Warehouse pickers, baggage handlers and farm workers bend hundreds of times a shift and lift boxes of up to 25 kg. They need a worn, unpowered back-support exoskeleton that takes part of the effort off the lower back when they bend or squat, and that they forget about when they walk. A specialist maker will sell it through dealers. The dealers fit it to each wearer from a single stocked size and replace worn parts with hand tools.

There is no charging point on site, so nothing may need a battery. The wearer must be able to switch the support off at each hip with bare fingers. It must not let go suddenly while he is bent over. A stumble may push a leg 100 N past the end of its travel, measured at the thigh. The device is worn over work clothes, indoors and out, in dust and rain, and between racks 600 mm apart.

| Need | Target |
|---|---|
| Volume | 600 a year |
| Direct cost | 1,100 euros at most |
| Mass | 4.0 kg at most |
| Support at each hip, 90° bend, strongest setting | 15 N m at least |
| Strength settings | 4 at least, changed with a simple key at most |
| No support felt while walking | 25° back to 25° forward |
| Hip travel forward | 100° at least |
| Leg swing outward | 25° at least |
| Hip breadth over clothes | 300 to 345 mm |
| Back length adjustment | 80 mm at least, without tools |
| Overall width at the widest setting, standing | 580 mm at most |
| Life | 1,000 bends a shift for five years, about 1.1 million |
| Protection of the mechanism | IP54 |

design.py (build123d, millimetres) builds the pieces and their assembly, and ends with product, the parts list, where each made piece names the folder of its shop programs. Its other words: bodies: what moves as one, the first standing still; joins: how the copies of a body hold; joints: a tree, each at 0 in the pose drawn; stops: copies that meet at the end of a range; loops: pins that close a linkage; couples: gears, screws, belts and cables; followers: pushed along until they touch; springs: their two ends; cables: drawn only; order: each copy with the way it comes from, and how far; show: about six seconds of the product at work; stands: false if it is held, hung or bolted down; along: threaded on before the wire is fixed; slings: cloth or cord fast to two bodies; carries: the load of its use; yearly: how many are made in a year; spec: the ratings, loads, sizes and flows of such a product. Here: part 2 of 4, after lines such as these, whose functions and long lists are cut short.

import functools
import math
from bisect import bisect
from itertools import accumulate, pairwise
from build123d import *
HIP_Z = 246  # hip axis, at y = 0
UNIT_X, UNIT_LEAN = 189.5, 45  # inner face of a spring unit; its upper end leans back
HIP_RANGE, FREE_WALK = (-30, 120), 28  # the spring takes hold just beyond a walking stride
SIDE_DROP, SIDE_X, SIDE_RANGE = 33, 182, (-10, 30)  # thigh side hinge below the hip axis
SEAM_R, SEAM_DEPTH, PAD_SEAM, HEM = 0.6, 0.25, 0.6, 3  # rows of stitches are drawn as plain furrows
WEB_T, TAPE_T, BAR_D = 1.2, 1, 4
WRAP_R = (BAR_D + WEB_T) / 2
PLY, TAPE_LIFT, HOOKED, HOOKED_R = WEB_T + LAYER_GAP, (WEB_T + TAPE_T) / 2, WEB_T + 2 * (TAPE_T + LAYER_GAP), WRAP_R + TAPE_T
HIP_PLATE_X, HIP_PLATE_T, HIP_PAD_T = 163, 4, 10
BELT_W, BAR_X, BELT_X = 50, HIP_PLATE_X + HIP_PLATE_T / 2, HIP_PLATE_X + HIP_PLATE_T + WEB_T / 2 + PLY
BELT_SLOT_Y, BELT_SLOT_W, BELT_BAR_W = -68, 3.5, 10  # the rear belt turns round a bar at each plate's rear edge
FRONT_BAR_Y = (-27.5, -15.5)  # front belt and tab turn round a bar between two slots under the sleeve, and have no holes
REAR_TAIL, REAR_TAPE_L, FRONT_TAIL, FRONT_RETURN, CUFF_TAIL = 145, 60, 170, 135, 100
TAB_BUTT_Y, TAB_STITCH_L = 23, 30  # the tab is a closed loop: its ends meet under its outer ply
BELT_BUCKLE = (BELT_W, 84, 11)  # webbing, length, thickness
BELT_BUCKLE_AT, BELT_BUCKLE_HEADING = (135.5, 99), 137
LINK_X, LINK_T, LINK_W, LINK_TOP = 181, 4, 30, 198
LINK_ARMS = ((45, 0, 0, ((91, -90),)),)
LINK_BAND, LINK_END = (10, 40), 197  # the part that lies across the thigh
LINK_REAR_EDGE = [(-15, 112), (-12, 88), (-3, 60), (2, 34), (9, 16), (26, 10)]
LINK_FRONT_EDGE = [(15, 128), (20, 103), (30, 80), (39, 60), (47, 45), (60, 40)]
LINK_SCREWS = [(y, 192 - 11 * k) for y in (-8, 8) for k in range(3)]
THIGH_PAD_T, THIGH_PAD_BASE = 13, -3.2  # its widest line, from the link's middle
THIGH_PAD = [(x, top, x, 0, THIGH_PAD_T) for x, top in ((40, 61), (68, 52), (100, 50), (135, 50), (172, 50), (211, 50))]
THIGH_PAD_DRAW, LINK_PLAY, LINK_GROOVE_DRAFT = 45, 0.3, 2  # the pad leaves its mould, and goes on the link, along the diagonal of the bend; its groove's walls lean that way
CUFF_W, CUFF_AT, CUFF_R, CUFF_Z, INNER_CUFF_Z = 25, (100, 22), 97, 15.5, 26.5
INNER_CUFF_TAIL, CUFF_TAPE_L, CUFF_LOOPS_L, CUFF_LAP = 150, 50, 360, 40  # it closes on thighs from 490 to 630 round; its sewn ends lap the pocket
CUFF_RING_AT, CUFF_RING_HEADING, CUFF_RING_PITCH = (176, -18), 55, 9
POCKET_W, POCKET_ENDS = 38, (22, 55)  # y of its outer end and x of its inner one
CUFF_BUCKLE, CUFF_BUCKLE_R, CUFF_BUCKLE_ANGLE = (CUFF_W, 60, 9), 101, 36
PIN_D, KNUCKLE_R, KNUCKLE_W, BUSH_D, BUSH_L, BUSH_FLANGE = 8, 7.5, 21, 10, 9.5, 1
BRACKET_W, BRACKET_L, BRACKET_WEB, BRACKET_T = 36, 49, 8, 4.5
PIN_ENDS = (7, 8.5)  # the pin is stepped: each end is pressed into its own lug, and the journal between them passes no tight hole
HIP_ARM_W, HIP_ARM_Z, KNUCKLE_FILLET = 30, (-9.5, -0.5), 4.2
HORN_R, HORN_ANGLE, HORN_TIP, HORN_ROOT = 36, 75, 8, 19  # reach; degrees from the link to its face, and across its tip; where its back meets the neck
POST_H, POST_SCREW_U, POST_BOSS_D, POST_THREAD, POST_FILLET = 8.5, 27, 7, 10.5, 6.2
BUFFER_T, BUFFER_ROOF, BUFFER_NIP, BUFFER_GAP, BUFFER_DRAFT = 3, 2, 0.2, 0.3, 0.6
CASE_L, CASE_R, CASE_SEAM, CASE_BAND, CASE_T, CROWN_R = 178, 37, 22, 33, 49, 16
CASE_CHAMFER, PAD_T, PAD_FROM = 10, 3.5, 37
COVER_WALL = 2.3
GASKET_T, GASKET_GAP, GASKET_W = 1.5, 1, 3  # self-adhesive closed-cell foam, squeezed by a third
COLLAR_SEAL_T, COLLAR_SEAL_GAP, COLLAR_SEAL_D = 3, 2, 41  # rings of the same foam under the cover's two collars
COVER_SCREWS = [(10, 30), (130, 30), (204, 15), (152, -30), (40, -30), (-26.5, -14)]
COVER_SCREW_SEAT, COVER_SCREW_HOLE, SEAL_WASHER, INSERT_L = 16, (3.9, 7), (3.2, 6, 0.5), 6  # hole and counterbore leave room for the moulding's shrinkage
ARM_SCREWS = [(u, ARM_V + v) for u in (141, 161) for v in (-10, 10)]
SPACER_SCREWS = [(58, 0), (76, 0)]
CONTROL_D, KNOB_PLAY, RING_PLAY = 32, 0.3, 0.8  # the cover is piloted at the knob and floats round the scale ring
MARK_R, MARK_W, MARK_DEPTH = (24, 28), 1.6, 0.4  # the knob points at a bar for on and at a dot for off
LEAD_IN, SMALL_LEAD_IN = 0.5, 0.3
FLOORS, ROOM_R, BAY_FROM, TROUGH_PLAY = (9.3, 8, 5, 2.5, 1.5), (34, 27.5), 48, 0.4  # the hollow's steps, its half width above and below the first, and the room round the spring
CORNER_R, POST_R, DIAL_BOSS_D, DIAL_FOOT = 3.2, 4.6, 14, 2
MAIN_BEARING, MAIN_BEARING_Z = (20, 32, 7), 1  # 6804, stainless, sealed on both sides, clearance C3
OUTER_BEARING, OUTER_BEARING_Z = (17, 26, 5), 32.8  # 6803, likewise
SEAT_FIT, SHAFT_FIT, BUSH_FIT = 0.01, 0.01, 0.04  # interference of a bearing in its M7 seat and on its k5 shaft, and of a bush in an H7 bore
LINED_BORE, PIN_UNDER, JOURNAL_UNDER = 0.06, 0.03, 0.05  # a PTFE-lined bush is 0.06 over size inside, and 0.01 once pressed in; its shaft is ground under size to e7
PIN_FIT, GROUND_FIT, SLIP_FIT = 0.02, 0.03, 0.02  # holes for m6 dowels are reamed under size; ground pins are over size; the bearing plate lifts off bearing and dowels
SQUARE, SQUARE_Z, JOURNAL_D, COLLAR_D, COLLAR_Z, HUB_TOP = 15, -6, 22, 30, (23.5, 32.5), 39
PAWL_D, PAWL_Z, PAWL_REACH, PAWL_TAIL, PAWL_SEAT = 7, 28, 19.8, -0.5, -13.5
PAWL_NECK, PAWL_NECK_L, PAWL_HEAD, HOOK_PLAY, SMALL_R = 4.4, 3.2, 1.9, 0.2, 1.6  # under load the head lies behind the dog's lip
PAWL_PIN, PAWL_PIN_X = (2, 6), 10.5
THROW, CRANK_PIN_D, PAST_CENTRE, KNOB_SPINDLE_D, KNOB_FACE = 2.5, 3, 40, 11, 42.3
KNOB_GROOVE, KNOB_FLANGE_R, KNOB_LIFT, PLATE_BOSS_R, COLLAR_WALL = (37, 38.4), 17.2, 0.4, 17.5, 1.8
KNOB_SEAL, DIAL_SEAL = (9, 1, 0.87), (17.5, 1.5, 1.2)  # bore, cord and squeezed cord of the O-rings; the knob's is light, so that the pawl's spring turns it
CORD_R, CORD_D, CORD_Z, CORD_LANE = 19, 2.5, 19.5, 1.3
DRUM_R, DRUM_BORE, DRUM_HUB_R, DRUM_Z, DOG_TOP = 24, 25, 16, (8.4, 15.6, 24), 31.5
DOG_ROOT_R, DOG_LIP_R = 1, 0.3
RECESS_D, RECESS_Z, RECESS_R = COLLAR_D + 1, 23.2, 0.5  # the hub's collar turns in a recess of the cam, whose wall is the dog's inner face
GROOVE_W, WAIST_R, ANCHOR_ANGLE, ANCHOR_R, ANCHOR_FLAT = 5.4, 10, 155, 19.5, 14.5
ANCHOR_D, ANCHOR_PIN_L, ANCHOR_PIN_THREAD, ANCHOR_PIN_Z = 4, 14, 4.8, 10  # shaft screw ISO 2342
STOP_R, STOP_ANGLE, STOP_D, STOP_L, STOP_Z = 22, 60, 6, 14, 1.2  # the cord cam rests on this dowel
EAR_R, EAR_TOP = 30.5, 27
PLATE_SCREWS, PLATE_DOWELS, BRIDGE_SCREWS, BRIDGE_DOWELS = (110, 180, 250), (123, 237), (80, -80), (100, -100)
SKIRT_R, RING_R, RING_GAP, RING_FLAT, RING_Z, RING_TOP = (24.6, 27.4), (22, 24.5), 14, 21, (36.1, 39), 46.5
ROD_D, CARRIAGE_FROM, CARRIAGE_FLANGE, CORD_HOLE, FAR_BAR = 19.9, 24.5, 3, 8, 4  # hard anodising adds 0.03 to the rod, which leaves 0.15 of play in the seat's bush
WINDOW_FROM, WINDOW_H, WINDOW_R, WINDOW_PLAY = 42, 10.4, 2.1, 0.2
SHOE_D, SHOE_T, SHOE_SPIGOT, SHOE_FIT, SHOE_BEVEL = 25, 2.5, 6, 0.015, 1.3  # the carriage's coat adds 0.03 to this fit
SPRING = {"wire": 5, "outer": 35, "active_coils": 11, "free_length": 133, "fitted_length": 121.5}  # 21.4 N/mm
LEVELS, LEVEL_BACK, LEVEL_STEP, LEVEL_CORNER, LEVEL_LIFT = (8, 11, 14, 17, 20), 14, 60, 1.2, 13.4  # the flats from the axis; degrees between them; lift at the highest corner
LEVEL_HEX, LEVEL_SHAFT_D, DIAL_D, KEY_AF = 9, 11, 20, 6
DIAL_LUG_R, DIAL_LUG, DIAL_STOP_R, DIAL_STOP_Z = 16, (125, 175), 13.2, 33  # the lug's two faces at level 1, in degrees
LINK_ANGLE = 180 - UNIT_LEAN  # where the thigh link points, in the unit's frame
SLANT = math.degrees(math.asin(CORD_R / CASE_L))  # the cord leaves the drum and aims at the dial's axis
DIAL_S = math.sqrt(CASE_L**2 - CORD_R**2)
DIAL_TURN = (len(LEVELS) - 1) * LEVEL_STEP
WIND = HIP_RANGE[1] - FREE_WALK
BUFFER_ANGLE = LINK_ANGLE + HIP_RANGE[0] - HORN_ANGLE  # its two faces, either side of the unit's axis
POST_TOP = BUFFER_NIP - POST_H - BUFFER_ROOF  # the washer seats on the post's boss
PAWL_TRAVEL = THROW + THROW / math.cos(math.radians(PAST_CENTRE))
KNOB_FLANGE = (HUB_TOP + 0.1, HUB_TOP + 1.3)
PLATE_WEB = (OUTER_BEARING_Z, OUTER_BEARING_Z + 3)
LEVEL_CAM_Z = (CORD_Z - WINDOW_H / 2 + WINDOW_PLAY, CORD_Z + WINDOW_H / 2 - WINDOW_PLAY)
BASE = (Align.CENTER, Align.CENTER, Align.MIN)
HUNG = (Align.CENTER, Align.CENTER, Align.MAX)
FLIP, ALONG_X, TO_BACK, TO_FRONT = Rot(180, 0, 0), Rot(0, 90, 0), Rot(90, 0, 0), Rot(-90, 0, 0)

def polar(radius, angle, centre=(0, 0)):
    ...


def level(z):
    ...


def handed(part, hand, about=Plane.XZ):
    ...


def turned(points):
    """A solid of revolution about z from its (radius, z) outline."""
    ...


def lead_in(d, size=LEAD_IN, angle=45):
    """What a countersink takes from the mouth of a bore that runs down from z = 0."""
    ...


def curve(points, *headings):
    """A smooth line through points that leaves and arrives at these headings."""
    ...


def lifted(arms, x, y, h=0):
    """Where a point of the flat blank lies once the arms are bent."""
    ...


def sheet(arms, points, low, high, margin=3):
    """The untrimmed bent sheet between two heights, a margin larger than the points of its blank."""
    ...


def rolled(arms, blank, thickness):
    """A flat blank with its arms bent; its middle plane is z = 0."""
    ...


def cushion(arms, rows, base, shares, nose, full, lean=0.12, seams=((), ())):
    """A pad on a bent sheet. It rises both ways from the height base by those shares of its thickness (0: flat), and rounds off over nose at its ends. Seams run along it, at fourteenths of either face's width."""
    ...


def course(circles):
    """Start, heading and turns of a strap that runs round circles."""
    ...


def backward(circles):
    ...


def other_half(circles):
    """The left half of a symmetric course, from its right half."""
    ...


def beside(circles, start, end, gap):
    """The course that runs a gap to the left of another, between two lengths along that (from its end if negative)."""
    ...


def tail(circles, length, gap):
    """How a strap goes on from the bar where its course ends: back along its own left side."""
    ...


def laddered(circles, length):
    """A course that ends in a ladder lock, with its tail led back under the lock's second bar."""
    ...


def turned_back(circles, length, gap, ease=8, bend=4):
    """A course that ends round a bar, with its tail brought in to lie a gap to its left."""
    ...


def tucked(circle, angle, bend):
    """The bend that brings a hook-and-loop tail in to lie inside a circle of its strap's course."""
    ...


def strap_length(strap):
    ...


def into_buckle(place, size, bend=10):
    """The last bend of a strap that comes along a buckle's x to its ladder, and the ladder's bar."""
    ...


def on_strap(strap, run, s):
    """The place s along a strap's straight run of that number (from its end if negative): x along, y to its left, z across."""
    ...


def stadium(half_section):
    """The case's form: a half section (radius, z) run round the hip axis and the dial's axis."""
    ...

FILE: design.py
def belt_bar(end):
    return polar(end * (BELT_BUCKLE[1] - BAR_D) / 2, BELT_BUCKLE_HEADING, BELT_BUCKLE_AT)


# The rear belt sets how far the hip axes lie ahead of the back. Each end turns round a hip plate's bar and closes on the belt's inner face with hook-and-loop: 30 cm2 hold 240 N, and the tail takes 85
REAR_CORNER = (BAR_X + HOOKED_R - 58, BELT_SLOT_Y - BELT_BAR_W - 1, 58)
REAR_RUN = [(0, -168, 0), (4, 10, 178), REAR_CORNER, (BAR_X, BELT_SLOT_Y - HIP_PLATE_T / 2, HOOKED_R)]
REAR_EYE = [(BAR_X, BELT_SLOT_Y - BELT_BAR_W + HIP_PLATE_T / 2, HOOKED_R), tucked(REAR_CORNER, -11, 4)]
REAR_HALF = [*REAR_RUN[1:], *REAR_EYE, *tail(REAR_RUN, REAR_TAIL, HOOKED)]
REAR_BELT = (BELT_W, WEB_T, [*other_half(REAR_HALF), *REAR_HALF])
# On the right plate: the lower ply goes in at the front slot and round the bar, and comes back over itself
EYE_Y = FRONT_BAR_Y[1] + BELT_SLOT_W + HIP_PLATE_T / 2
FRONT_EYE = [(BAR_X, EYE_Y, -WRAP_R), (BAR_X, FRONT_BAR_Y[1] - HIP_PLATE_T / 2, WRAP_R), (BAR_X, FRONT_BAR_Y[0] + HIP_PLATE_T / 2, WRAP_R), (BELT_X - 10, EYE_Y, 10)]
# The front belt's lower ply runs on through the adjuster, which locks it
FRONT_RUN = [(-BELT_X, EYE_Y, 0), (20 - BELT_X, 58, -20), (-68.5, 50, -88), (-6, -20, -167), *into_buckle(Pos(BELT_BUCKLE_AT) * Rot(0, 0, BELT_BUCKLE_HEADING + 180), BELT_BUCKLE)]
FRONT_BELT = (BELT_W, WEB_T, [*backward(laddered(FRONT_RUN, FRONT_TAIL))[:-1], *other_half(FRONT_EYE), *beside(FRONT_RUN, 10, FRONT_RETURN, -PLY)[1:]])
BELT_TAB = (BELT_W, WEB_T, backward([(BELT_X - PLY, TAB_BUTT_Y - 0.25, 0), *FRONT_EYE, (BELT_X - 20, 56, 20), (*belt_bar(-1), WRAP_R), (BELT_X - PLY - 4, 57, -4), (BELT_X - PLY, TAB_BUTT_Y + 0.25, 0)]))


def tab_stitches():
    """One box on each side of the butt, through both plies."""
    butt = sum(length for length, _ in course(BELT_TAB[2])[2][:6]) + BELT_TAB[2][3][1] - TAB_BUTT_Y
    return [(start, start + TAB_STITCH_L, BELT_W - 2 * HEM) for start in (butt - HEM - TAB_STITCH_L, butt + HEM)]


def buckle_flap():
    """Sewn to the belt tab where that comes back from the buckle; it lies between the buckle and the wearer."""
    r, clear = 4, (BELT_BUCKLE[2] + WEB_T) / 2 + 0.1
    start, knee = (tuple((on_strap(BELT_TAB, 1, s) * Pos(0, y)).position)[:2] for s, y in ((0, WEB_T), (-1, WEB_T + r)))
    shoulder = polar(clear - r, BELT_BUCKLE_HEADING + 90, polar(-BELT_BUCKLE[1] / 4, BELT_BUCKLE_HEADING, BELT_BUCKLE_AT))
    return (BELT_W, WEB_T, [(*start, 0), (*knee, r), (*shoulder, -r), (*polar(clear, BELT_BUCKLE_HEADING + 90, belt_bar(1)), 0)])


def belt_keeper():
    x, y, r = BELT_W / 2 - 0.6, 0, 1.5 * WEB_T + 0.4
    return (14, WEB_T, [(0.15, -r, 0), (x, y, r), (-x, y, r), (-0.15, -r, 0)])


def outer_cuff():
    """About the cuff's centre, with the buckle on +y. One end is stitched back round the socket's bar; the other is pulled through the plug's ladder."""
    x, y = (CUFF_BUCKLE[1] - BAR_D) / 2, CUFF_BUCKLE_R
    stitched = polar(WRAP_R, -130, polar(11, -40, (x, y)))
    return (CUFF_W, WEB_T, laddered([(*stitched, 0), (x, y, -WRAP_R), (0, 0, -CUFF_R), *into_buckle(Pos(0, y), CUFF_BUCKLE)], CUFF_TAIL))


# The inner cuff is sewn into the pocket's inner end. It goes round the thigh and through the adjuster, and closes on its own outer face with hook-and-loop; drawn out of the adjuster, it is open
LINK_BEND_R = LINK_ARMS[0][3][0][0] / (math.pi / 2)
POCKET_BEND = (LINK_X - LINK_BEND_R, LINK_ARMS[0][0], LINK_BEND_R + (LINK_T + WEB_T) / 2)
POCKET_Y = POCKET_BEND[1] + POCKET_BEND[2]
CUFF_BARS = [polar(end * CUFF_RING_PITCH / 2, CUFF_RING_HEADING, CUFF_RING_AT) for end in (-1, 1)]


def inner_cuff():
    """Where it leaves the pad it lies along the outer cuff, which is sewn to it there."""
    lining, knee, sweep = CUFF_R - WEB_T, 8, 70
    x = CUFF_AT[0] - math.sqrt((lining - knee + 0.05) ** 2 - (POCKET_Y - knee - CUFF_AT[1]) ** 2)
    run = [(POCKET_ENDS[1] + CUFF_LAP, POCKET_Y, 0), (x, POCKET_Y - knee, knee), (*CUFF_AT, lining), (*polar(lining - sweep + 0.05, 140, CUFF_AT), sweep), (96, 13, 81), (*CUFF_BARS[0], -HOOKED_R)]
    return (CUFF_W, WEB_T, turned_back(run, INNER_CUFF_TAIL, -HOOKED, 10))


def cuff_tab():
    """Carries the adjuster; both its plies are sewn on the pocket's outer end."""
    x, y, r = POCKET_BEND
    start = math.degrees((CUFF_LAP + POCKET_ENDS[0] - y) / r)
    run = [(*polar(2, start + 90, polar(r + WEB_T, start, (x, y))), 0), (x, y, -r - WEB_T), (x + r + WEB_T - 12, 4, -12), (*CUFF_BARS[1], WRAP_R)]
    return (CUFF_W, WEB_T, turned_back(run, strap_length((CUFF_W, WEB_T, run)) - 0.1, PLY))


INNER_CUFF = inner_cuff()


def link_blank():
    low, high = LINK_BAND
    with BuildSketch() as blank:
        with BuildLine():
            Polyline(LINK_REAR_EDGE[0], (-LINK_W / 2, LINK_TOP), (LINK_W / 2, LINK_TOP), LINK_FRONT_EDGE[0])
            add(curve(LINK_FRONT_EDGE, -90, 0))
            Polyline(LINK_FRONT_EDGE[-1], (LINK_END, high), (LINK_END, low), LINK_REAR_EDGE[-1])
            add(curve(LINK_REAR_EDGE, -90, 0))
        make_face()
        fillet(blank.vertices().group_by(Axis.Y)[-1], 3.5)
        fillet(blank.vertices().group_by(Axis.X)[-1], 10)
    return blank.face()


@functools.cache
def make_thigh_link(hand=1):
    bar = rolled(LINK_ARMS, link_blank(), LINK_T)
    with BuildPart() as link:
        add(bar)
        with Locations(LINK_SCREWS):
            Cylinder(3.4 / 2, 2 * LINK_T, mode=Mode.SUBTRACT)
    return handed(link.part, hand, Plane.XY)


def link_groove_wall(edge, side):
    """The wall beside the link's upper edge (side -1: its lower one), from that edge on the flat blank."""
    way = Vector(0, *polar(LINK_T, 90 - side * LINK_GROOVE_DRAFT)).rotate(Axis.Y, THIGH_PAD_DRAW)
    foot = [lifted(LINK_ARMS, x + LINK_PLAY, y + side * LINK_PLAY, -LINK_T / 2) for x, y, _ in edge.positions([k / 120 for k in range(121)])]
    return Face.extrude(Edge.make_spline([p - way for p in foot]), 4 * way)


def link_groove():
    """The link's bed in the pad. It widens along the link's front edge, and runs out at the pad's inner end, where the inner cuff leaves."""
    (low, high), end = LINK_BAND, THIGH_PAD[-1][0] + LINK_W
    layer = sheet(LINK_ARMS, [(x, y) for x, top, *_ in THIGH_PAD for y in (0, top)], -LINK_T / 2, LINK_T)
    upper = Wire([curve(LINK_FRONT_EDGE, -90, 0), Edge.make_line(LINK_FRONT_EDGE[-1], (end, high))])
    lower = Edge.make_line(LINK_REAR_EDGE[-1], (end, low))
    for edge, side in ((upper, 1), (lower, -1)):
        layer = max(layer.split(link_groove_wall(edge, side), Keep.ALL), key=lambda part: part.volume)
    return layer


@functools.cache
def make_thigh_pad(hand=1):
    body, groove = cushion(LINK_ARMS, THIGH_PAD, THIGH_PAD_BASE, (-0.6, 0.4), 6, 6), link_groove()
    with BuildPart() as pad:
        add(body)
        add(groove, mode=Mode.SUBTRACT)
    return handed(pad.part, hand, Plane.XY)


def link_pocket():
    """The panel that closes the thigh pad over the link, and over the inner cuff's sewn end."""
    (x, y, r), (outer, inner), ramp = POCKET_BEND, POCKET_ENDS, 12
    step = [(inner + CUFF_LAP, POCKET_Y + WEB_T - ramp, -ramp), (inner + CUFF_LAP + 10, POCKET_Y + ramp, ramp)]
    return (POCKET_W, WEB_T, [(inner, POCKET_Y + WEB_T, 0), *step, (x, y, -r), (x + r, outer, 0)])


# ================================================================ side hinge
KNUCKLE = Plane((SIDE_DROP, 0, SIDE_X - UNIT_X), (1, 0, 0), (0, -1, 0))  # the pin, on the hip arm
KNUCKLE_ROOT = math.degrees(math.asin((HIP_ARM_Z[0] - KNUCKLE.origin.Z - KNUCKLE_FILLET) / (KNUCKLE_R + KNUCKLE_FILLET)))
KNUCKLE_FOOT = polar(KNUCKLE_R + KNUCKLE_FILLET, 180 - KNUCKLE_ROOT)[0]


def hinge_stop(angle, lever):
    """A point of the knuckle's stop face for that end of the swing, about the pin."""
    return polar(lever, angle + math.copysign(90, angle), polar(BRACKET_WEB, angle))


def knuckle_profile():
    """The hip arm's lower end seen along the pin: x down the link, y outward."""
    inner, outer = (z - (SIDE_X - UNIT_X) for z in HIP_ARM_Z)
    inward, outward = SIDE_RANGE
    reach = (outer - BRACKET_WEB * math.sin(math.radians(outward))) / math.cos(math.radians(outward))
    root, foot = KNUCKLE_ROOT, KNUCKLE_FOOT
    with BuildSketch() as profile:
        with BuildLine():
            ThreePointArc(hinge_stop(inward, 1.5), polar(BRACKET_WEB - 0.3, (inward + outward) / 2), hinge_stop(outward, 1.5))
            Polyline(hinge_stop(outward, 1.5), hinge_stop(outward, reach), (-SIDE_DROP, outer), (-SIDE_DROP, inner), (foot, inner))
            RadiusArc((foot, inner), polar(KNUCKLE_R, 180 - root), KNUCKLE_FILLET)
            ThreePointArc(polar(KNUCKLE_R, 180 - root), (0, -KNUCKLE_R), polar(KNUCKLE_R, -72))
            Polyline(polar(KNUCKLE_R, -72), hinge_stop(inward, 3.8), hinge_stop(inward, 1.5))
        make_face()
    return profile.face()


def hip_arm_plan():
    """Boss, neck and the two horns that meet the buffer."""
    with BuildSketch() as plan:
        Polygon((0, 0), (HORN_ROOT, KNUCKLE_W / 2), polar(HORN_R, HORN_ANGLE - HORN_TIP), polar(HORN_R, HORN_ANGLE), align=None)
        mirror(about=Plane.XZ)
        Circle(HIP_ARM_W / 2)
        Rectangle(SIDE_DROP + BRACKET_WEB + 1, KNUCKLE_W, align=(Align.MIN, Align.CENTER))
        fillet(plan.vertices().filter_by(lambda v: v.X > 0 and math.hypot(v.X, v.Y) < SIDE_DROP), CORNER_R)
        fillet(plan.vertices().filter_by(lambda v: abs(v.Y) > HORN_R - 5), 1)
    return plan.face()


HIP_ARM_BOSS, HIP_ARM_TOP = 23.6, MAIN_BEARING_Z - 0.1  # the screw clamps the arm on the hub's end; its boss stops short of the main bearing's inner ring


def hub_socket():
    with BuildSketch() as socket:
        RectangleRounded(SQUARE, SQUARE, CORNER_R)
    return socket.face()


def make_hip_arm():
    with BuildPart() as arm:
        extrude(KNUCKLE * knuckle_profile(), HORN_R, both=True)
        extrude(hip_arm_plan(), 20, both=True, mode=Mode.INTERSECT)
        with Locations((0, 0, HIP_ARM_Z[0])):
            Cylinder(HIP_ARM_W / 2, HIP_ARM_Z[1] - HIP_ARM_Z[0], align=BASE)
            Cylinder(HIP_ARM_BOSS / 2, HIP_ARM_TOP - HIP_ARM_Z[0], align=BASE)
        extrude(level(SQUARE_Z) * hub_socket(), 10, mode=Mode.SUBTRACT)
        chamfer(arm.faces().sort_by(Axis.Z)[-1].inner_wires()[0].edges(), LEAD_IN)
        Cylinder(6.6 / 2, 30, mode=Mode.SUBTRACT)
        with Locations(KNUCKLE):
            Cylinder(BUSH_D / 2, HIP_ARM_W, mode=Mode.SUBTRACT)
        with Locations([KNUCKLE.location * turn * Pos(0, 0, KNUCKLE_W / 2) for turn in (Location(), FLIP)]):
            add(lead_in(BUSH_D), mode=Mode.SUBTRACT)
    return arm.part


BRACKET_Z = (LINK_X - SIDE_X - LINK_T / 2 - 1, LINK_X - SIDE_X + LINK_T / 2, LINK_X - SIDE_X + LINK_T / 2 + BRACKET_T)  # lips, link's seat, outer face
BRACKET_SCREWS = [(HIP_Z - SIDE_DROP - z, y) for y, z in LINK_SCREWS]
FORK_GAP, FORK_LEAD_IN = KNUCKLE_W + 2 * BUSH_FLANGE + 0.2, 1


def bracket_profile():
    lips, _, face = BRACKET_Z
    with BuildSketch() as profile:
        Circle(KNUCKLE_R)
        with Locations((0, lips)):
            Rectangle(BRACKET_L, face - lips, align=Align.MIN)
        fillet(profile.vertices().filter_by(lambda v: 1 < v.X < KNUCKLE_R), 4.2)
        fillet(profile.vertices().group_by(Axis.X)[-1], 3)
    return profile.face()


def link_seat():
    with BuildSketch() as seat:
        with Locations((HIP_Z - SIDE_DROP - LINK_TOP - 0.3, 0)):
            RectangleRounded(BRACKET_L, LINK_W + 0.4, CORNER_R, align=(Align.MIN, Align.CENTER))
    return seat.face()


def make_thigh_bracket():
    with BuildPart() as bracket:
        extrude(Plane.XZ * bracket_profile(), BRACKET_W / 2, both=True)
        with Locations((BRACKET_WEB, 0)):
            Box(20, FORK_GAP, 20, align=(Align.MAX, Align.CENTER, Align.CENTER), mode=Mode.SUBTRACT)
        with Locations([Pos(-KNUCKLE_R, side * FORK_GAP / 2) * Rot(0, 0, 45) for side in (1, -1)]):
            Box(FORK_LEAD_IN * math.sqrt(2), FORK_LEAD_IN * math.sqrt(2), 20, mode=Mode.SUBTRACT)
        extrude(level(BRACKET_Z[1]) * link_seat(), -10, mode=Mode.SUBTRACT)
        with Locations(BRACKET_SCREWS):
            Cylinder(1.5, 20, mode=Mode.SUBTRACT)
        for d, turn in zip(PIN_ENDS, (TO_BACK, TO_FRONT)):
            with Locations(turn * Pos(0, 0, BRACKET_W / 2)):
                Cylinder(d / 2, BRACKET_W / 2, align=HUNG, mode=Mode.SUBTRACT)
                add(lead_in(d, SMALL_LEAD_IN), mode=Mode.SUBTRACT)
    return bracket.part


LUG_W = (BRACKET_W - FORK_GAP) / 2
PIN_TIP_R, PIN_R, PIN_HEAD_R = (PIN_ENDS[0] + GROUND_FIT) / 2, (PIN_D - PIN_UNDER) / 2, (PIN_ENDS[1] + GROUND_FIT) / 2
HINGE_PIN = [(PIN_TIP_R - 0.3, 0), (PIN_TIP_R, 0.8), (PIN_TIP_R, LUG_W), (PIN_R - 0.2, LUG_W), (PIN_R, LUG_W + 0.7), (PIN_R, BRACKET_W - LUG_W),
             (PIN_HEAD_R, BRACKET_W - LUG_W + 0.8), (PIN_HEAD_R, BRACKET_W - 0.3), (PIN_HEAD_R - 0.3, BRACKET_W)]


def make_hinge_pin():
    """It goes in tip first until its shoulder meets the far lug; a taper leads its journal through the bushes' lining."""
    with BuildPart() as pin:
        add(turned([(0, 0), *HINGE_PIN, (0, BRACKET_W)]))
    return pin.part


# ================================================================ spring unit
DIAL_AT = (CASE_L, 0)
STOP_AT, POST_AT = polar(STOP_R, STOP_ANGLE), (POST_SCREW_U, 0)
EAR_SCREWS = [polar(EAR_R, a) for a in PLATE_SCREWS] + [polar(EAR_R, a - SLANT, DIAL_AT) for a in BRIDGE_SCREWS]
EAR_DOWELS = [polar(EAR_R, a) for a in PLATE_DOWELS] + [polar(EAR_R, a - SLANT, DIAL_AT) for a in BRIDGE_DOWELS]
CARTRIDGE = Pos(*polar(CORD_R, 90 - SLANT)) * Rot(0, 0, -SLANT)  # x along the cord
SEAT_R = SPRING["outer"] / 2
TROUGH = (CARRIAGE_FROM - CORNER_R, DIAL_S - LEVELS[3] + CORNER_R)  # the slack spring's seat lies against the level cam
LIP_D, EAR_THREAD, DOWEL_DEPTH = 28.5, 9, 5


def outward(x, y):
    """The way from a point of the case to its nearest wall."""
    return math.degrees(math.atan2(y, x - min(max(x, 0), CASE_L)))

@functools.cache
def housing_pocket(step):
    """One step of the housing's hollow, round the screw posts and the dial's boss, with the corners that a cutter leaves. The lower ones form a trough for the spring."""
    with BuildSketch() as pocket:
        if step < len(FLOORS) - 1:
            SlotCenterPoint((CASE_L / 2, 0), DIAL_AT, 2 * ROOM_R[step > 0])
            with Locations((BAY_FROM if step > 1 else -CASE_R, 0)):
                Rectangle(CASE_L, 4 * CASE_R, align=(Align.MAX, Align.CENTER), mode=Mode.SUBTRACT)
        if step:
            with Locations(CARTRIDGE * Pos(sum(TROUGH) / 2, 0)):
                Rectangle(TROUGH[1] - TROUGH[0], 2 * math.sqrt((SEAT_R + TROUGH_PLAY) ** 2 - (CORD_Z - FLOORS[step - 1]) ** 2))
        for post in COVER_SCREWS + EAR_SCREWS + EAR_DOWELS:
            SlotCenterPoint(polar(POST_R, outward(*post), post), post, 2 * POST_R, mode=Mode.SUBTRACT)
    with BuildSketch() as room:
        add(Face(pocket.faces().sort_by(SortBy.AREA)[-1].outer_wire().offset_2d(-CORNER_R).offset_2d(CORNER_R)))
        if step:
            with Locations(DIAL_AT):
                Circle(DIAL_BOSS_D / 2, mode=Mode.SUBTRACT)
    return room.face()


def stop_wedge(inset, back):
    """The room between the horns' two end positions and the hip arm's boss, less an inset."""
    nose, turn = HIP_ARM_W / 2 + 1 + inset, math.radians(BUFFER_ANGLE)
    flank = [(u, u * math.tan(turn) - inset / math.cos(turn)) for u in (back, nose)]
    with BuildSketch() as wedge:
        Polygon(*flank, *((u, -v) for u, v in flank[::-1]), align=None)
        fillet(wedge.vertices().group_by(Axis.X)[0], 2)
    return wedge.face()


def stop_post():
    with BuildSketch() as post:
        add(stop_wedge(BUFFER_T, PAD_FROM - 0.5))
        fillet(post.vertices().group_by(Axis.X)[-1], 1)
    return post.face()


def arm_step():
    """Where the housing's inner face stands back for the hip arm."""
    wedge = stop_wedge(BUFFER_T, PAD_FROM + 1)
    with BuildSketch() as step:
        with Locations((PAD_FROM, 0)):
            Rectangle(3 * CASE_R, 3 * CASE_R, align=(Align.MAX, Align.CENTER))
        add(wedge, mode=Mode.SUBTRACT)
        fillet(step.vertices().filter_by(lambda v: v.X > PAD_FROM - 0.1 and abs(v.Y) < CASE_R), POST_FILLET)
    return step.face()


@functools.cache
def make_housing(hand=1):
    foot = CASE_R - CASE_CHAMFER - PAD_T
    body = stadium(Face(Wire.make_polygon([(0, -PAD_T), (foot, -PAD_T), (CASE_R, CASE_CHAMFER), (CASE_R, CASE_SEAM), (0, CASE_SEAM)])))
    pockets = [level(floor) * housing_pocket(k) for k, floor in enumerate(FLOORS)]
    step, post = arm_step(), stop_post()
    with BuildPart() as housing:
        add(body)
        extrude(step, PAD_T, dir=(0, 0, -1), mode=Mode.SUBTRACT)
        extrude(level(-PAD_T) * post, POST_H - PAD_T, dir=(0, 0, -1))
        with Locations((*POST_AT, POST_TOP)):
            Cylinder(POST_BOSS_D / 2, BUFFER_ROOF, align=BASE)
            Cylinder(2, POST_THREAD, align=BASE, mode=Mode.SUBTRACT)
        for pocket in pockets:
            extrude(pocket, CASE_SEAM, dir=(0, 0, 1), mode=Mode.SUBTRACT)
        with Locations((0, 0, MAIN_BEARING_Z)):
            Cylinder((MAIN_BEARING[1] - SEAT_FIT) / 2, 10, align=BASE, mode=Mode.SUBTRACT)
            Cylinder(LIP_D / 2, 10, mode=Mode.SUBTRACT)
        with Locations((*DIAL_AT, DIAL_FOOT)):
            Cylinder(LEVEL_HEX / 2, 10, align=BASE, mode=Mode.SUBTRACT)
        with Locations((*STOP_AT, STOP_Z)):
            Cylinder((STOP_D - PIN_FIT) / 2, 10, align=BASE, mode=Mode.SUBTRACT)
        with Locations(ARM_SCREWS + SPACER_SCREWS):
            Cylinder(2.5, 10, mode=Mode.SUBTRACT)
        with Locations([(*p, COVER_SCREW_SEAT) for p in COVER_SCREWS]):
            Cylinder(COVER_SCREW_HOLE[1] / 2, 20, align=HUNG, mode=Mode.SUBTRACT)
            Cylinder(COVER_SCREW_HOLE[0] / 2, 20, mode=Mode.SUBTRACT)
        with Locations([(*p, CASE_SEAM) for p in EAR_SCREWS]):
            Cylinder(1.5, EAR_THREAD, align=HUNG, mode=Mode.SUBTRACT)
        with Locations([(*p, CASE_SEAM) for p in EAR_DOWELS]):
            Cylinder((3 - PIN_FIT) / 2, DOWEL_DEPTH + 1, align=HUNG, mode=Mode.SUBTRACT)
            add(lead_in(3 - PIN_FIT, SMALL_LEAD_IN), mode=Mode.SUBTRACT)
        with Locations((0, 0, FLOORS[1])):
            add(lead_in(MAIN_BEARING[1] - SEAT_FIT), mode=Mode.SUBTRACT)
        with Locations((*DIAL_AT, FLOORS[0])):
            add(lead_in(LEVEL_HEX), mode=Mode.SUBTRACT)
        with Locations((*STOP_AT, FLOORS[1])):
            add(lead_in(STOP_D - PIN_FIT, SMALL_LEAD_IN), mode=Mode.SUBTRACT)
    return handed(housing.part, hand)


def buffer_form():
    wedge = stop_wedge(0, HORN_R + 1)
    with BuildPart() as form:
        with BuildSketch(Plane((0, 0, -BUFFER_GAP), (1, 0, 0), (0, 0, -1))) as plan:
            add(wedge)
            Circle(HORN_R, mode=Mode.INTERSECT)
            fillet(plan.vertices().filter_by(lambda v: v.X > HORN_R - 10 and abs(v.Y) > 1), 0.5)
        extrude(amount=POST_H + BUFFER_ROOF - BUFFER_GAP, taper=BUFFER_DRAFT)
    return form.part


def buffer_room():
    wedge = stop_wedge(BUFFER_T, HORN_R + 2)
    with BuildPart() as room:
        with BuildSketch(Plane((0, 0, 0), (1, 0, 0), (0, 0, -1))):
            add(wedge)
        extrude(amount=POST_H, taper=BUFFER_DRAFT)
        with Locations((*POST_AT, 0)):
            Cylinder(POST_BOSS_D / 2 + 0.1, 2 * POST_H, align=HUNG)
    return room.part


def make_stop_buffer():
    """A cap of hard polyurethane (55 Shore D) on the housing's post. The post takes the load; one screw keeps the cap on, and frees it for changing."""
    form, room = buffer_form(), buffer_room()
    with BuildPart() as buffer:
        add(form)
        add(room, mode=Mode.SUBTRACT)
    return buffer.part


def cover_form(wall):
    """The cover's outside, or with a wall the room in it."""
    foot, slope = CASE_SEAM + GASKET_GAP, math.atan2(CASE_T - CASE_BAND, CASE_R - 0.3 - CROWN_R)
    with BuildSketch() as section:
        Polygon((0, foot), (CASE_R - wall, foot), (CASE_R - 0.3 - wall, CASE_BAND - wall * math.tan(math.pi / 4 - slope / 2)), (CROWN_R - wall * math.tan(slope / 2), CASE_T - wall), (0, CASE_T - wall), align=None)
        fillet(section.vertices().filter_by(lambda v: v.X > 1 and v.Y > foot + 1), 5 - wall)
    return stadium(section.face())


COLLAR_BORE_R = PLATE_BOSS_R + 0.25  # the collar is piloted on the bearing plate; its lip keeps the knob in without touching it


def cover_openings(wall=0):
    """The holes for knob and scale ring, the finger scoop and the dish; with a wall, what backs them inside."""
    r, ring = (CONTROL_D / 2 + play + wall for play in (KNOB_PLAY, RING_PLAY))
    lip, ring_seal = KNOB_FLANGE[1] + KNOB_LIFT, RING_Z[1] + COLLAR_SEAL_GAP
    lean = -0.15 if wall else 0
    collar, foot = (COLLAR_BORE_R + COLLAR_WALL, PLATE_WEB[1] + COLLAR_SEAL_GAP) if wall else (r, lip)
    knob = turned([(0, foot), (collar, foot), (collar + 0.2, CASE_T + 1), (0, CASE_T + 1)])
    dial = turned([(0, ring_seal), (ring + lean, ring_seal), (ring + 0.1, RING_TOP - 1.5 - wall), (r + 13, CASE_T + 1 - wall), (r + 13, CASE_T + 2), (0, CASE_T + 2)])
    radius, rise = 30, math.radians(12)
    axis = Plane((CONTROL_D / 2, 0, KNOB_FACE + 1.7 + radius / math.cos(rise)), (0, 1, 0), (math.cos(rise), 0, math.sin(rise)))
    scoop = Solid.make_cylinder(radius + wall, 60, axis.offset(-10)) & Solid.make_box(60, 2 * r - 1, 20, Plane((0, 0.5 - r, lip + 0.2)))
    return [knob, dial.translate((*DIAL_AT, 0)), scoop.solid()]


def cover_marks():
    """With the wearer upright, the bar lies straight above the knob and the dot below it."""
    below = cover_form(MARK_DEPTH)
    with BuildPart() as marks:
        with BuildSketch(level(CASE_BAND)):
            SlotCenterPoint(polar(-sum(MARK_R) / 2, LINK_ANGLE), polar(-MARK_R[1], LINK_ANGLE), MARK_W)
            with Locations(polar(sum(MARK_R) / 2, LINK_ANGLE)):
                Circle(MARK_W)
        extrude(amount=CASE_T - CASE_BAND)
        add(below, mode=Mode.SUBTRACT)
    return marks.solids()


def cover_room():
    """The hollow of the cover between its collars and the rib that keeps the carriage in its trough."""
    room, backing = cover_form(COVER_WALL), cover_openings(COVER_WALL)
    with BuildPart() as hollow:
        add(room)
        add(backing, mode=Mode.SUBTRACT)
        with Locations((0, 0, PLATE_WEB[1])):
            Cone(COLLAR_BORE_R + 0.03, COLLAR_BORE_R - 0.03, KNOB_FLANGE[1] + KNOB_LIFT - PLATE_WEB[1], align=BASE)
        with BuildPart(mode=Mode.SUBTRACT):
            with BuildSketch(level(CORD_Z + SEAT_R + TROUGH_PLAY)):
                with Locations(CARTRIDGE * Pos(CARRIAGE_FROM + (CARRIAGE_FLANGE + LEVEL_LIFT) / 2, 0)):
                    Rectangle(CARRIAGE_FLANGE + LEVEL_LIFT + 2, 1.4)
            extrude(amount=12, taper=-0.7)
    return hollow.part


def cover_bosses():
    skin = cover_form(COVER_WALL / 2).fuse(Solid.make_box(300, 100, GASKET_GAP + 0.2, Plane((-50, -50, CASE_SEAM - 0.1))))
    with BuildPart() as bosses:
        for x, y in COVER_SCREWS:
            with BuildSketch(level(CASE_SEAM)):
                with Locations((x, y)):
                    Circle(3.9)
            extrude(amount=20, taper=-0.6)
            with BuildSketch(level(CASE_SEAM + GASKET_GAP + 0.3)):
                with Locations(polar(4.3, outward(x, y), (x, y))):
                    Rectangle(3, 4.5, rotation=outward(x, y))
            extrude(amount=18, taper=-0.6)
        add(skin, mode=Mode.INTERSECT)
        with BuildSketch(level(CASE_SEAM)):
            with Locations(COVER_SCREWS):
                Circle(2)
        extrude(amount=20, taper=0.5, mode=Mode.SUBTRACT)
    return bosses.part


@functools.cache
def make_cover(hand=1):
    outside, room, bosses, openings = cover_form(0), cover_room(), cover_bosses(), cover_openings() + cover_marks()
    with BuildPart() as cover:
        add(outside)
        add(room, mode=Mode.SUBTRACT)
        add(bosses)
        add(openings, mode=Mode.SUBTRACT)
    return handed(cover.part, hand)


def gasket_blank():
    with BuildSketch() as blank:
        SlotCenterPoint((CASE_L / 2, 0), DIAL_AT, 2 * CASE_R)
        SlotCenterPoint((CASE_L / 2, 0), DIAL_AT, 2 * (CASE_R - GASKET_W), mode=Mode.SUBTRACT)
    return blank.face()


def make_gasket():
    with BuildPart() as gasket:
        extrude(gasket_blank(), GASKET_T)
    return gasket.part


def collar_seal_blank(bore):
    with BuildSketch() as blank:
        Circle(COLLAR_SEAL_D / 2)
        Circle(bore / 2, mode=Mode.SUBTRACT)
    return blank.face()


def make_collar_seal(bore):
    with BuildPart() as seal:
        extrude(collar_seal_blank(bore), COLLAR_SEAL_T / 2, both=True)
    return seal.part


HUB_END, HUB_THREAD, KNOB_BORE_Z = SQUARE_Z, 16, PAWL_Z - 1
MAIN_SEAT_R, OUTER_SEAT_R, JOURNAL_R = (MAIN_BEARING[0] + SHAFT_FIT) / 2, (OUTER_BEARING[0] + SHAFT_FIT) / 2, (JOURNAL_D - JOURNAL_UNDER) / 2
HUB = [(MAIN_SEAT_R - LEAD_IN, HUB_END), (MAIN_SEAT_R - LEAD_IN, MAIN_BEARING_Z + 0.2), (MAIN_SEAT_R, MAIN_BEARING_Z + 0.2 + LEAD_IN), (MAIN_SEAT_R, MAIN_BEARING_Z + MAIN_BEARING[2]),
       (JOURNAL_R - 0.15, MAIN_BEARING_Z + MAIN_BEARING[2]), (JOURNAL_R, MAIN_BEARING_Z + MAIN_BEARING[2] + LEAD_IN), (JOURNAL_R, COLLAR_Z[0]), (COLLAR_D / 2, COLLAR_Z[0]),
       (COLLAR_D / 2, COLLAR_Z[1]), (9.8, COLLAR_Z[1]), (9.8, OUTER_BEARING_Z), (OUTER_SEAT_R, OUTER_BEARING_Z), (OUTER_SEAT_R, HUB_TOP - LEAD_IN), (OUTER_SEAT_R - LEAD_IN, HUB_TOP)]
PAWL_PIN_Y = (-PAWL_NECK / 2 - 0.1, -PAWL_NECK / 2 - 0.1 - PAWL_PIN[1])  # its tip and its outer end


def hub_square():
    with BuildSketch() as square:
        RectangleRounded(SQUARE - 0.04, SQUARE - 0.04, CORNER_R + 0.2)
    return square.face()


def make_hub():
    with BuildPart() as hub:
        add(turned([(0, HUB_END), *HUB, (0, HUB_TOP)]))
        with Locations((0, 0, MAIN_BEARING_Z + 0.2)):
            Box(30, 30, 10, align=HUNG, mode=Mode.SUBTRACT)
        extrude(level(HUB_END) * hub_square(), MAIN_BEARING_Z + 0.2 - HUB_END)
        chamfer(hub.faces().sort_by(Axis.Z)[0].edges(), LEAD_IN)
        with Locations((0, 0, HUB_END)):
            Cylinder(3, HUB_THREAD, align=BASE, mode=Mode.SUBTRACT)
        with Locations((0, 0, KNOB_BORE_Z)):
            Cylinder(KNOB_SPINDLE_D / 2, 20, align=BASE, mode=Mode.SUBTRACT)
        chamfer(hub.faces().sort_by(Axis.Z)[-1].inner_wires()[0].edges(), LEAD_IN)
        with Locations(Pos(PAWL_SEAT, 0, PAWL_Z) * ALONG_X):
            Cylinder(PAWL_D / 2, COLLAR_D, align=BASE, mode=Mode.SUBTRACT)
        with Locations(Pos(PAWL_PIN_X, PAWL_PIN_Y[1], PAWL_Z) * TO_BACK):
            Cylinder(PAWL_PIN[0], 10, align=BASE, mode=Mode.SUBTRACT)
            Cylinder(PAWL_PIN[0] / 2, PAWL_PIN[1], align=HUNG, mode=Mode.SUBTRACT)
    return hub.part


PAWL_R = PAWL_D / 2 - 0.03
PAWL = [(PAWL_R - SMALL_LEAD_IN, PAWL_TAIL), (PAWL_R, PAWL_TAIL + SMALL_LEAD_IN), (PAWL_R, PAWL_REACH - SMALL_LEAD_IN), (PAWL_R - SMALL_LEAD_IN, PAWL_REACH)]
PAWL_NECK_X = (PAWL_REACH - PAWL_HEAD - PAWL_NECK_L, PAWL_REACH - PAWL_HEAD)
PAWL_POCKET_FLOOR, PAWL_POCKET_END = -0.7, THROW + PAWL_TRAVEL  # the crank pin can go to on while the pawl still rests on the dog's inner face


def pawl_pocket():
    """Open on one side. The crank pin draws the pawl in by a wall with a ramp, so that the spring drives the knob to either end of its half turn, against the straight wall."""
    start, side, knee = THROW + 0.05, 2 * THROW, THROW * math.sin(math.radians(PAST_CENTRE))
    crest = start + knee * math.tan(math.radians(PAST_CENTRE))
    with BuildSketch() as pocket:
        Polygon((start, 0), (PAWL_POCKET_END, 0), (PAWL_POCKET_END, side), (crest, side), (crest, knee), align=None)
        offset(amount=CRANK_PIN_D / 2 + 0.05)
    return pocket.face()


def pawl_groove():
    """The pawl pin runs in it: it keeps the pawl from turning, and in the hub."""
    with BuildSketch() as groove:
        SlotCenterPoint(((PAWL_PIN_X + PAWL_NECK_X[0]) / 2, 0), (PAWL_PIN_X, 0), PAWL_PIN[0] + 0.1)
    return groove.face()


def make_pawl():
    pocket, groove = pawl_pocket(), pawl_groove()
    with BuildPart() as pawl:
        add(turned([(0, PAWL_TAIL), *PAWL, (0, PAWL_REACH)]).rotate(Axis.Y, 90))
        with Locations([(sum(PAWL_NECK_X) / 2, side * (PAWL_NECK + PAWL_D) / 2) for side in (1, -1)]):
            Box(PAWL_NECK_L, PAWL_D, PAWL_D, mode=Mode.SUBTRACT)
        extrude(level(PAWL_POCKET_FLOOR) * pocket, PAWL_D, dir=(0, 0, 1), mode=Mode.SUBTRACT)
        extrude(Plane.XZ.offset(PAWL_NECK / 2) * groove, PAWL_D, mode=Mode.SUBTRACT)
    return pawl.part


KNOB_FOOT, KNOB_GROOVE_R, CRANK_PIN_L = PAWL_Z + PAWL_D / 2 + 0.1, KNOB_SPINDLE_D / 2 - KNOB_SEAL[2], 8
CRANK_PIN_Z = PAWL_Z + PAWL_POCKET_FLOOR + 0.2
BLADE_W, BLADE_TIP = 6, 1.5
KNOB = [(KNOB_SPINDLE_D / 2 - 0.33, KNOB_FOOT), (KNOB_SPINDLE_D / 2 - 0.03, KNOB_FOOT + 0.3), (KNOB_SPINDLE_D / 2 - 0.03, KNOB_FLANGE[0]), (KNOB_FLANGE_R, KNOB_FLANGE[0]),
        (KNOB_FLANGE_R, KNOB_FLANGE[1]), (CONTROL_D / 2, KNOB_FLANGE[1]), (CONTROL_D / 2, KNOB_FACE + 0.3)]
KNOB_DOME = ((CONTROL_D / 2) ** 2 + (CASE_T + 0.5 - KNOB[-1][1]) ** 2) / (2 * (CASE_T + 0.5 - KNOB[-1][1]))


def knob_blade():
    """The grip's pointed end shows up the thigh when the assistance is on"""
    end = CONTROL_D / 2 + 1
    with BuildSketch() as blade:
        Polygon((end, 0), (end, BLADE_W / 2), (-end / 3, BLADE_W / 2), (-end, BLADE_TIP / 2), (-end, 0), align=None)
        mirror(about=Plane.XZ)
    return blade.face()


def make_switch_knob():
    """Turns with the hub and seals against it alone, so that nothing on the case drags it off its setting."""
    blade = knob_blade()
    with BuildPart() as knob:
        with BuildSketch(Plane.XZ):
            with BuildLine():
                Polyline((0, CASE_T + 0.5), (0, KNOB_FOOT), *KNOB)
                RadiusArc(KNOB[-1], (0, CASE_T + 0.5), -KNOB_DOME)
            make_face()
        revolve()
        add(turned([(KNOB_GROOVE_R, KNOB_GROOVE[0]), (KNOB_SPINDLE_D, KNOB_GROOVE[0]), (KNOB_SPINDLE_D, KNOB_GROOVE[1]), (KNOB_GROOVE_R, KNOB_GROOVE[1])]), mode=Mode.SUBTRACT)
        with BuildSketch(level(KNOB_FACE)):
            Circle(CONTROL_D)
            add(blade, mode=Mode.SUBTRACT)
        extrude(amount=10, mode=Mode.SUBTRACT)
        with Locations((THROW, 0, CRANK_PIN_Z + CRANK_PIN_L + 0.5)):
            Cylinder((CRANK_PIN_D - PIN_FIT) / 2, CRANK_PIN_L, align=HUNG, mode=Mode.SUBTRACT)
    return knob.part


def sector(inner, outer, start, end, setback=0):
    """A part of a ring; its first face stands back from the radius at start."""
    first = [polar(r, start + math.degrees(math.asin(setback / r))) for r in (inner, outer)]
    middle = (start + end) / 2
    return Face(Wire([Edge.make_line(*first), Edge.make_three_point_arc(first[1], polar(outer, middle), polar(outer, end)), Edge.make_line(polar(outer, end), polar(inner, end)), Edge.make_three_point_arc(polar(inner, end), polar(inner, middle), first[0])]))


def drum_lug():
    """Rests on a stop pin and holds the spring's preload while the wearer walks."""
    with BuildSketch() as lug:
        Circle(DRUM_HUB_R)
        add(sector(DRUM_HUB_R - 2, DRUM_R, STOP_ANGLE, ANCHOR_ANGLE + 15, STOP_D / 2))
        fillet(lug.vertices().filter_by(lambda v: math.hypot(v.X, v.Y) < DRUM_HUB_R + 0.1 and v.Y > 1), CORNER_R)
    return lug.face()


def drum_dog():
    """The pawl's neck drives the lip on its first face, and the pawl's head hooks behind that, so that the knob is locked while the spring is wound. Its length keeps the pawl in until the wearer stands upright."""
    start, lip = LINK_ANGLE + FREE_WALK, PAWL_NECK_X[1] - HOOK_PLAY
    with BuildSketch() as dog:
        add(sector(DRUM_BORE / 2, DRUM_R, start, start + WIND + 16, PAWL_NECK / 2))
        with Locations(Rot(0, 0, start) * Pos(lip, PAWL_D / 2 + HOOK_PLAY + SMALL_R)):
            RectangleRounded(DRUM_R, PAWL_D, SMALL_R, align=(Align.MIN, Align.MAX), mode=Mode.SUBTRACT)
        fillet(dog.vertices().sort_by_distance((Rot(0, 0, start) * Pos(lip, PAWL_NECK / 2)).position)[0], DOG_LIP_R)
    return dog.face()


def drum_recess():
    with BuildPart() as recess:
        with Locations((0, 0, RECESS_Z)):
            Cylinder(RECESS_D / 2, DOG_TOP, align=BASE)
        fillet(recess.edges().sort_by(Axis.Z)[0], RECESS_R)
    return recess.part


def drum_waist():
    """The floor of the cord's groove; it is flat behind the anchor pin, and rounded from there."""
    with BuildSketch() as waist:
        Circle(CORD_R - CORD_D / 2)
        with Locations(polar(ANCHOR_FLAT + 10, ANCHOR_ANGLE)):
            Rectangle(20, 50, rotation=ANCHOR_ANGLE, mode=Mode.SUBTRACT)
        fillet([v for edge in waist.edges().filter_by(GeomType.LINE) for v in edge.vertices()], WAIST_R)
    return waist.face()


@functools.cache
def make_cord_cam(hand=1):
    foot, step, top = DRUM_Z
    lug, dog, waist, recess = drum_lug(), drum_dog(), drum_waist(), drum_recess()
    with BuildPart() as cam:
        with Locations((0, 0, step)):
            Cylinder(DRUM_R + 2 * DOG_ROOT_R, top - step, align=BASE)
        extrude(level(top) * dog, DOG_TOP - top, dir=(0, 0, 1))
        fillet(cam.faces().filter_by(Plane.XY).sort_by(Axis.Z)[1].inner_wires()[0].edges(), DOG_ROOT_R)
        Cylinder(DRUM_R, 80, mode=Mode.INTERSECT)
        add(recess, mode=Mode.SUBTRACT)
        with BuildSketch(level(CORD_Z)):
            Circle(DRUM_R + 1)
            add(waist, mode=Mode.SUBTRACT)
        extrude(amount=GROOVE_W / 2, both=True, mode=Mode.SUBTRACT)
        extrude(level(foot) * lug, step - foot, dir=(0, 0, 1))
        Cylinder(DRUM_BORE / 2, 80, mode=Mode.SUBTRACT)
        with Locations(Pos(0, 0, foot) * FLIP):
            add(lead_in(DRUM_BORE), mode=Mode.SUBTRACT)
        with Locations(polar(ANCHOR_R, ANCHOR_ANGLE)):
            Cylinder(ANCHOR_D / 2, 80, mode=Mode.SUBTRACT)
        with Locations((*polar(ANCHOR_R, ANCHOR_ANGLE), top)):
            add(lead_in(ANCHOR_D, SMALL_LEAD_IN), mode=Mode.SUBTRACT)
    return handed(cam.part, hand)


PLATE_TOP, PLATE_NOSE_R, PLATE_LIP_D, SKIRT_ANGLE = OUTER_BEARING_Z + OUTER_BEARING[2] + 1, COLLAR_SEAL_D / 2, 23, 100
PLATE_NOTCHES, NOTCH_R = [(COVER_SCREWS[-1][0], side * COVER_SCREWS[-1][1]) for side in (1, -1)], 4.5  # clear a boss of either cover


def plate_web():
    with BuildSketch() as web:
        ends, nose = [polar(SKIRT_R[1], side * (SKIRT_ANGLE - 6)) for side in (1, -1)], PLATE_NOSE_R
        touch = SKIRT_ANGLE - 6 - math.degrees(math.acos(nose / SKIRT_R[1]))
        with BuildLine():
            ThreePointArc(ends[0], (-SKIRT_R[1], 0), ends[1])
            Line(ends[1], polar(nose, -touch))
            ThreePointArc(polar(nose, -touch), (nose, 0), polar(nose, touch))
            Line(polar(nose, touch), ends[0])
        make_face()
    return web.face()


def plate_flange():
    return sector(SKIRT_R[0], EAR_R + 3.2, SKIRT_ANGLE, 360 - SKIRT_ANGLE)


def make_bearing_plate():
    web, flange = plate_web(), plate_flange()
    with BuildPart() as plate:
        extrude(level(CASE_SEAM) * flange, EAR_TOP - CASE_SEAM, dir=(0, 0, 1))
        extrude(level(CASE_SEAM) * sector(*SKIRT_R, SKIRT_ANGLE, 360 - SKIRT_ANGLE), PLATE_WEB[0] - CASE_SEAM, dir=(0, 0, 1))
        extrude(level(PLATE_WEB[0]) * web, PLATE_WEB[1] - PLATE_WEB[0], dir=(0, 0, 1))
        with Locations(PLATE_NOTCHES):
            Cylinder(NOTCH_R, 80, mode=Mode.SUBTRACT)
        with Locations((0, 0, PLATE_WEB[0])):
            Cylinder(PLATE_BOSS_R, PLATE_TOP - PLATE_WEB[0], align=BASE)
            Cylinder((OUTER_BEARING[1] + SLIP_FIT) / 2, OUTER_BEARING[2], align=BASE, mode=Mode.SUBTRACT)
            Cylinder(PLATE_LIP_D / 2, 20, mode=Mode.SUBTRACT)
        with Locations([polar(EAR_R, a) for a in PLATE_SCREWS]):
            Cylinder(3.4 / 2, 80, mode=Mode.SUBTRACT)
        with Locations(Pos(0, 0, PLATE_WEB[0]) * FLIP):
            add(lead_in(OUTER_BEARING[1] + SLIP_FIT), mode=Mode.SUBTRACT)
        with Locations([Pos(*polar(EAR_R, a), CASE_SEAM) * FLIP for a in PLATE_DOWELS]):
            Cylinder((3 + SLIP_FIT) / 2, 20, mode=Mode.SUBTRACT)
            add(lead_in(3 + SLIP_FIT, SMALL_LEAD_IN), mode=Mode.SUBTRACT)
    return plate.part


DIAL_FLANGE, DIAL_FLANGE_D, SEAL_LEAD_IN = (DIAL_STOP_Z, RING_Z[0] - 0.1), 23, (0.7, 30)  # the O-ring's lead-in: its size and its angle to the bore
TICK, TICK_R, POINTER = (1, 0.3), (11.5, 14.1), (5.4, 8)  # width and depth of a mark; the radii of its ends


def ring_foot():
    """The scale ring's plan, with an ear on each side and a flat toward the spring's seat."""
    with BuildSketch() as foot:
        Circle(RING_R[1])
        RectangleRounded(18, 2 * EAR_R + 5.4, 3.5)
        fillet(foot.vertices().filter_by(lambda v: abs(math.hypot(v.X, v.Y) - RING_R[1]) < 0.01 and abs(v.Y) > 1), CORNER_R)
        split(bisect_by=Plane.YZ.offset(-RING_FLAT))
    return foot.face()


def dial_stop():
    """Hangs from the scale ring's roof; the dial's lug meets one face at level 1 and the other at level 5."""
    with BuildSketch() as stop:
        add(sector(DIAL_STOP_R, RING_R[0] + 1, DIAL_LUG[1] + DIAL_TURN - 360, DIAL_LUG[0]))
        add(sector(RING_R[0], RING_R[0] + 1, 42, 138))
        fillet(stop.vertices().filter_by(lambda v: abs(math.hypot(v.X, v.Y) - RING_R[0]) < 0.01 and abs(v.X) < RING_GAP), CORNER_R)
    return stop.face()


def ticks():
    with BuildSketch() as marks:
        with PolarLocations(sum(TICK_R) / 2, len(LEVELS), angular_range=len(LEVELS) * LEVEL_STEP):
            SlotCenterToCenter(TICK_R[1] - TICK_R[0], TICK[0])
    return marks.sketch


def make_scale_ring():
    """Bridges the carriage, carries the dial's upper end, stops it and shows the five levels."""
    foot, stop, marks = ring_foot(), dial_stop(), ticks()
    with BuildPart() as ring:
        extrude(level(CASE_SEAM) * foot, EAR_TOP - CASE_SEAM, dir=(0, 0, 1))
        add(turned([(0, EAR_TOP), (RING_R[1], EAR_TOP), (RING_R[1], RING_Z[1]), (CONTROL_D / 2, RING_Z[1]), (CONTROL_D / 2, RING_TOP - 0.6), (CONTROL_D / 2 - 0.6, RING_TOP), (0, RING_TOP)]))
        split(bisect_by=Plane.YZ.offset(-RING_FLAT))
        with Locations((0, 0, RING_Z[0])):
            Cylinder(RING_R[0], 20, align=HUNG, mode=Mode.SUBTRACT)
            Box(60, 2 * RING_GAP, 20, align=HUNG, mode=Mode.SUBTRACT)
            Cylinder(DIAL_D / 2, 30, mode=Mode.SUBTRACT)
        extrude(level(DIAL_STOP_Z) * stop, RING_Z[0] - DIAL_STOP_Z, dir=(0, 0, 1))
        with Locations(Pos(0, 0, RING_Z[0]) * FLIP):
            add(lead_in(DIAL_D, *SEAL_LEAD_IN), mode=Mode.SUBTRACT)
        with Locations([polar(EAR_R, a) for a in BRIDGE_SCREWS]):
            Cylinder(3.4 / 2, 80, mode=Mode.SUBTRACT)
        with Locations([Pos(*polar(EAR_R, a), CASE_SEAM) * FLIP for a in BRIDGE_DOWELS]):
            Cylinder((3 + SLIP_FIT) / 2, 20, mode=Mode.SUBTRACT)
            add(lead_in(3 + SLIP_FIT, SMALL_LEAD_IN), mode=Mode.SUBTRACT)
        extrude(level(RING_TOP) * marks, -TICK[1], mode=Mode.SUBTRACT)
    return ring.part


DIAL_TOP, DIAL_GROOVE, DIAL_HEX_FROM, KEY_DEPTH = RING_TOP + 0.5, (DIAL_D / 2 - DIAL_SEAL[2], 42, 44), 13, 6
DIAL = [(LEVEL_HEX / 2 - 0.52, DIAL_FOOT + 0.1), (LEVEL_HEX / 2 - 0.02, DIAL_FOOT + 0.6), (LEVEL_HEX / 2 - 0.02, DIAL_HEX_FROM - 1), (LEVEL_SHAFT_D / 2, DIAL_HEX_FROM), (LEVEL_SHAFT_D / 2, DIAL_FLANGE[0]), (DIAL_FLANGE_D / 2, DIAL_FLANGE[0]),
        (DIAL_FLANGE_D / 2, DIAL_FLANGE[1]), (DIAL_D / 2 - 0.03, DIAL_FLANGE[1]), (DIAL_D / 2 - 0.03, DIAL_TOP - 0.8), (DIAL_D / 2 - 0.83, DIAL_TOP)]


def dial_flange():
    """Keeps the dial under the scale ring's roof; its lug ends the turn."""
    with BuildSketch() as flange:
        Circle(DIAL_FLANGE_D / 2)
        add(sector(DIAL_D / 2, DIAL_LUG_R, *DIAL_LUG))
        fillet(flange.vertices().filter_by(lambda v: math.hypot(v.X, v.Y) < DIAL_LUG_R - 1 and v.X < 0), SMALL_R)
    return flange.face()


def hexagon(across):
    with BuildSketch() as flats:
        RegularPolygon(across / 2, 6, major_radius=False)
    return flats.face()


def dial_pointer():
    with BuildSketch() as mark:
        SlotCenterPoint((sum(POINTER) / 2, 0), (POINTER[1], 0), TICK[0])
    return mark.face()


def make_level_dial():
    flange, drive, socket, pointer = dial_flange(), hexagon(LEVEL_HEX - 0.04), hexagon(KEY_AF + 0.1), dial_pointer()  # takes a 6 mm key, ISO 2936
    radius, low, high = DIAL_GROOVE
    with BuildPart() as dial:
        add(turned([(0, DIAL[0][1]), *DIAL, (0, DIAL_TOP)]))
        add(turned([(radius, low), (DIAL_D, low), (DIAL_D, high), (radius, high)]), mode=Mode.SUBTRACT)
        extrude(level(DIAL_FLANGE[0]) * flange, DIAL_FLANGE[1] - DIAL_FLANGE[0], dir=(0, 0, 1))
        with BuildSketch(level(LEVEL_CAM_Z[1] + 0.1)):
            Circle(LEVEL_SHAFT_D)
            add(drive, mode=Mode.SUBTRACT)
        extrude(amount=-LEVEL_CAM_Z[1], mode=Mode.SUBTRACT)
        extrude(level(DIAL_TOP) * socket, -KEY_DEPTH, mode=Mode.SUBTRACT)
        with Locations((0, 0, DIAL_TOP)):
            Cylinder((KEY_AF + 0.1) / 2, KEY_DEPTH + 2, align=HUNG, mode=Mode.SUBTRACT)
        extrude(level(DIAL_TOP) * pointer, -TICK[1], mode=Mode.SUBTRACT)
    return dial.part


def level_profile():
    """Five flats, each further from the axis; the spring keeps the shoe on the one that is set. The dial's stops keep the sixth, its back, away from the shoe."""
    step = math.radians(LEVEL_STEP)
    corners = [polar((b - a * math.cos(step)) / math.sin(step), -k * LEVEL_STEP - 90, polar(a, -k * LEVEL_STEP)) for k, (a, b) in enumerate(pairwise([*LEVELS, LEVEL_BACK, LEVELS[0]]))]
    with BuildSketch() as profile:
        Polygon(*corners[::-1], align=None)
        fillet(profile.vertices(), LEVEL_CORNER)
    return profile.face()


LEVEL_CAM_HEX = LEVEL_HEX + 0.2  # play for the quench


def make_level_cam():
    low, high = LEVEL_CAM_Z
    profile, bore = level_profile(), hexagon(LEVEL_CAM_HEX)
    with BuildPart() as cam:
        extrude(level(low) * profile, high - low, dir=(0, 0, 1))
        extrude(bore, 30, mode=Mode.SUBTRACT)
        with Locations((0, 0, high)):
            add(lead_in(LEVEL_CAM_HEX, 2 * LEAD_IN), mode=Mode.SUBTRACT)
    return cam.part


WINDOW = (WINDOW_FROM, DIAL_S + LEVELS[0] + SHOE_T)
CARRIAGE_TO, FLAT_W = WINDOW[1] + FAR_BAR, WINDOW_H - WINDOW_PLAY  # shoe and cord anchor have two flats that lie in the window
SHOE = [((SHOE_SPIGOT + SHOE_FIT) / 2 - 0.3, FAR_BAR - 0.2), ((SHOE_SPIGOT + SHOE_FIT) / 2, FAR_BAR - 0.7), ((SHOE_SPIGOT + SHOE_FIT) / 2, 0), (SHOE_D / 2 - 0.5, 0), (SHOE_D / 2, -0.5),
        (SHOE_D / 2, 0.4 - SHOE_T), (SHOE_D / 2 - 0.4, -SHOE_T)]
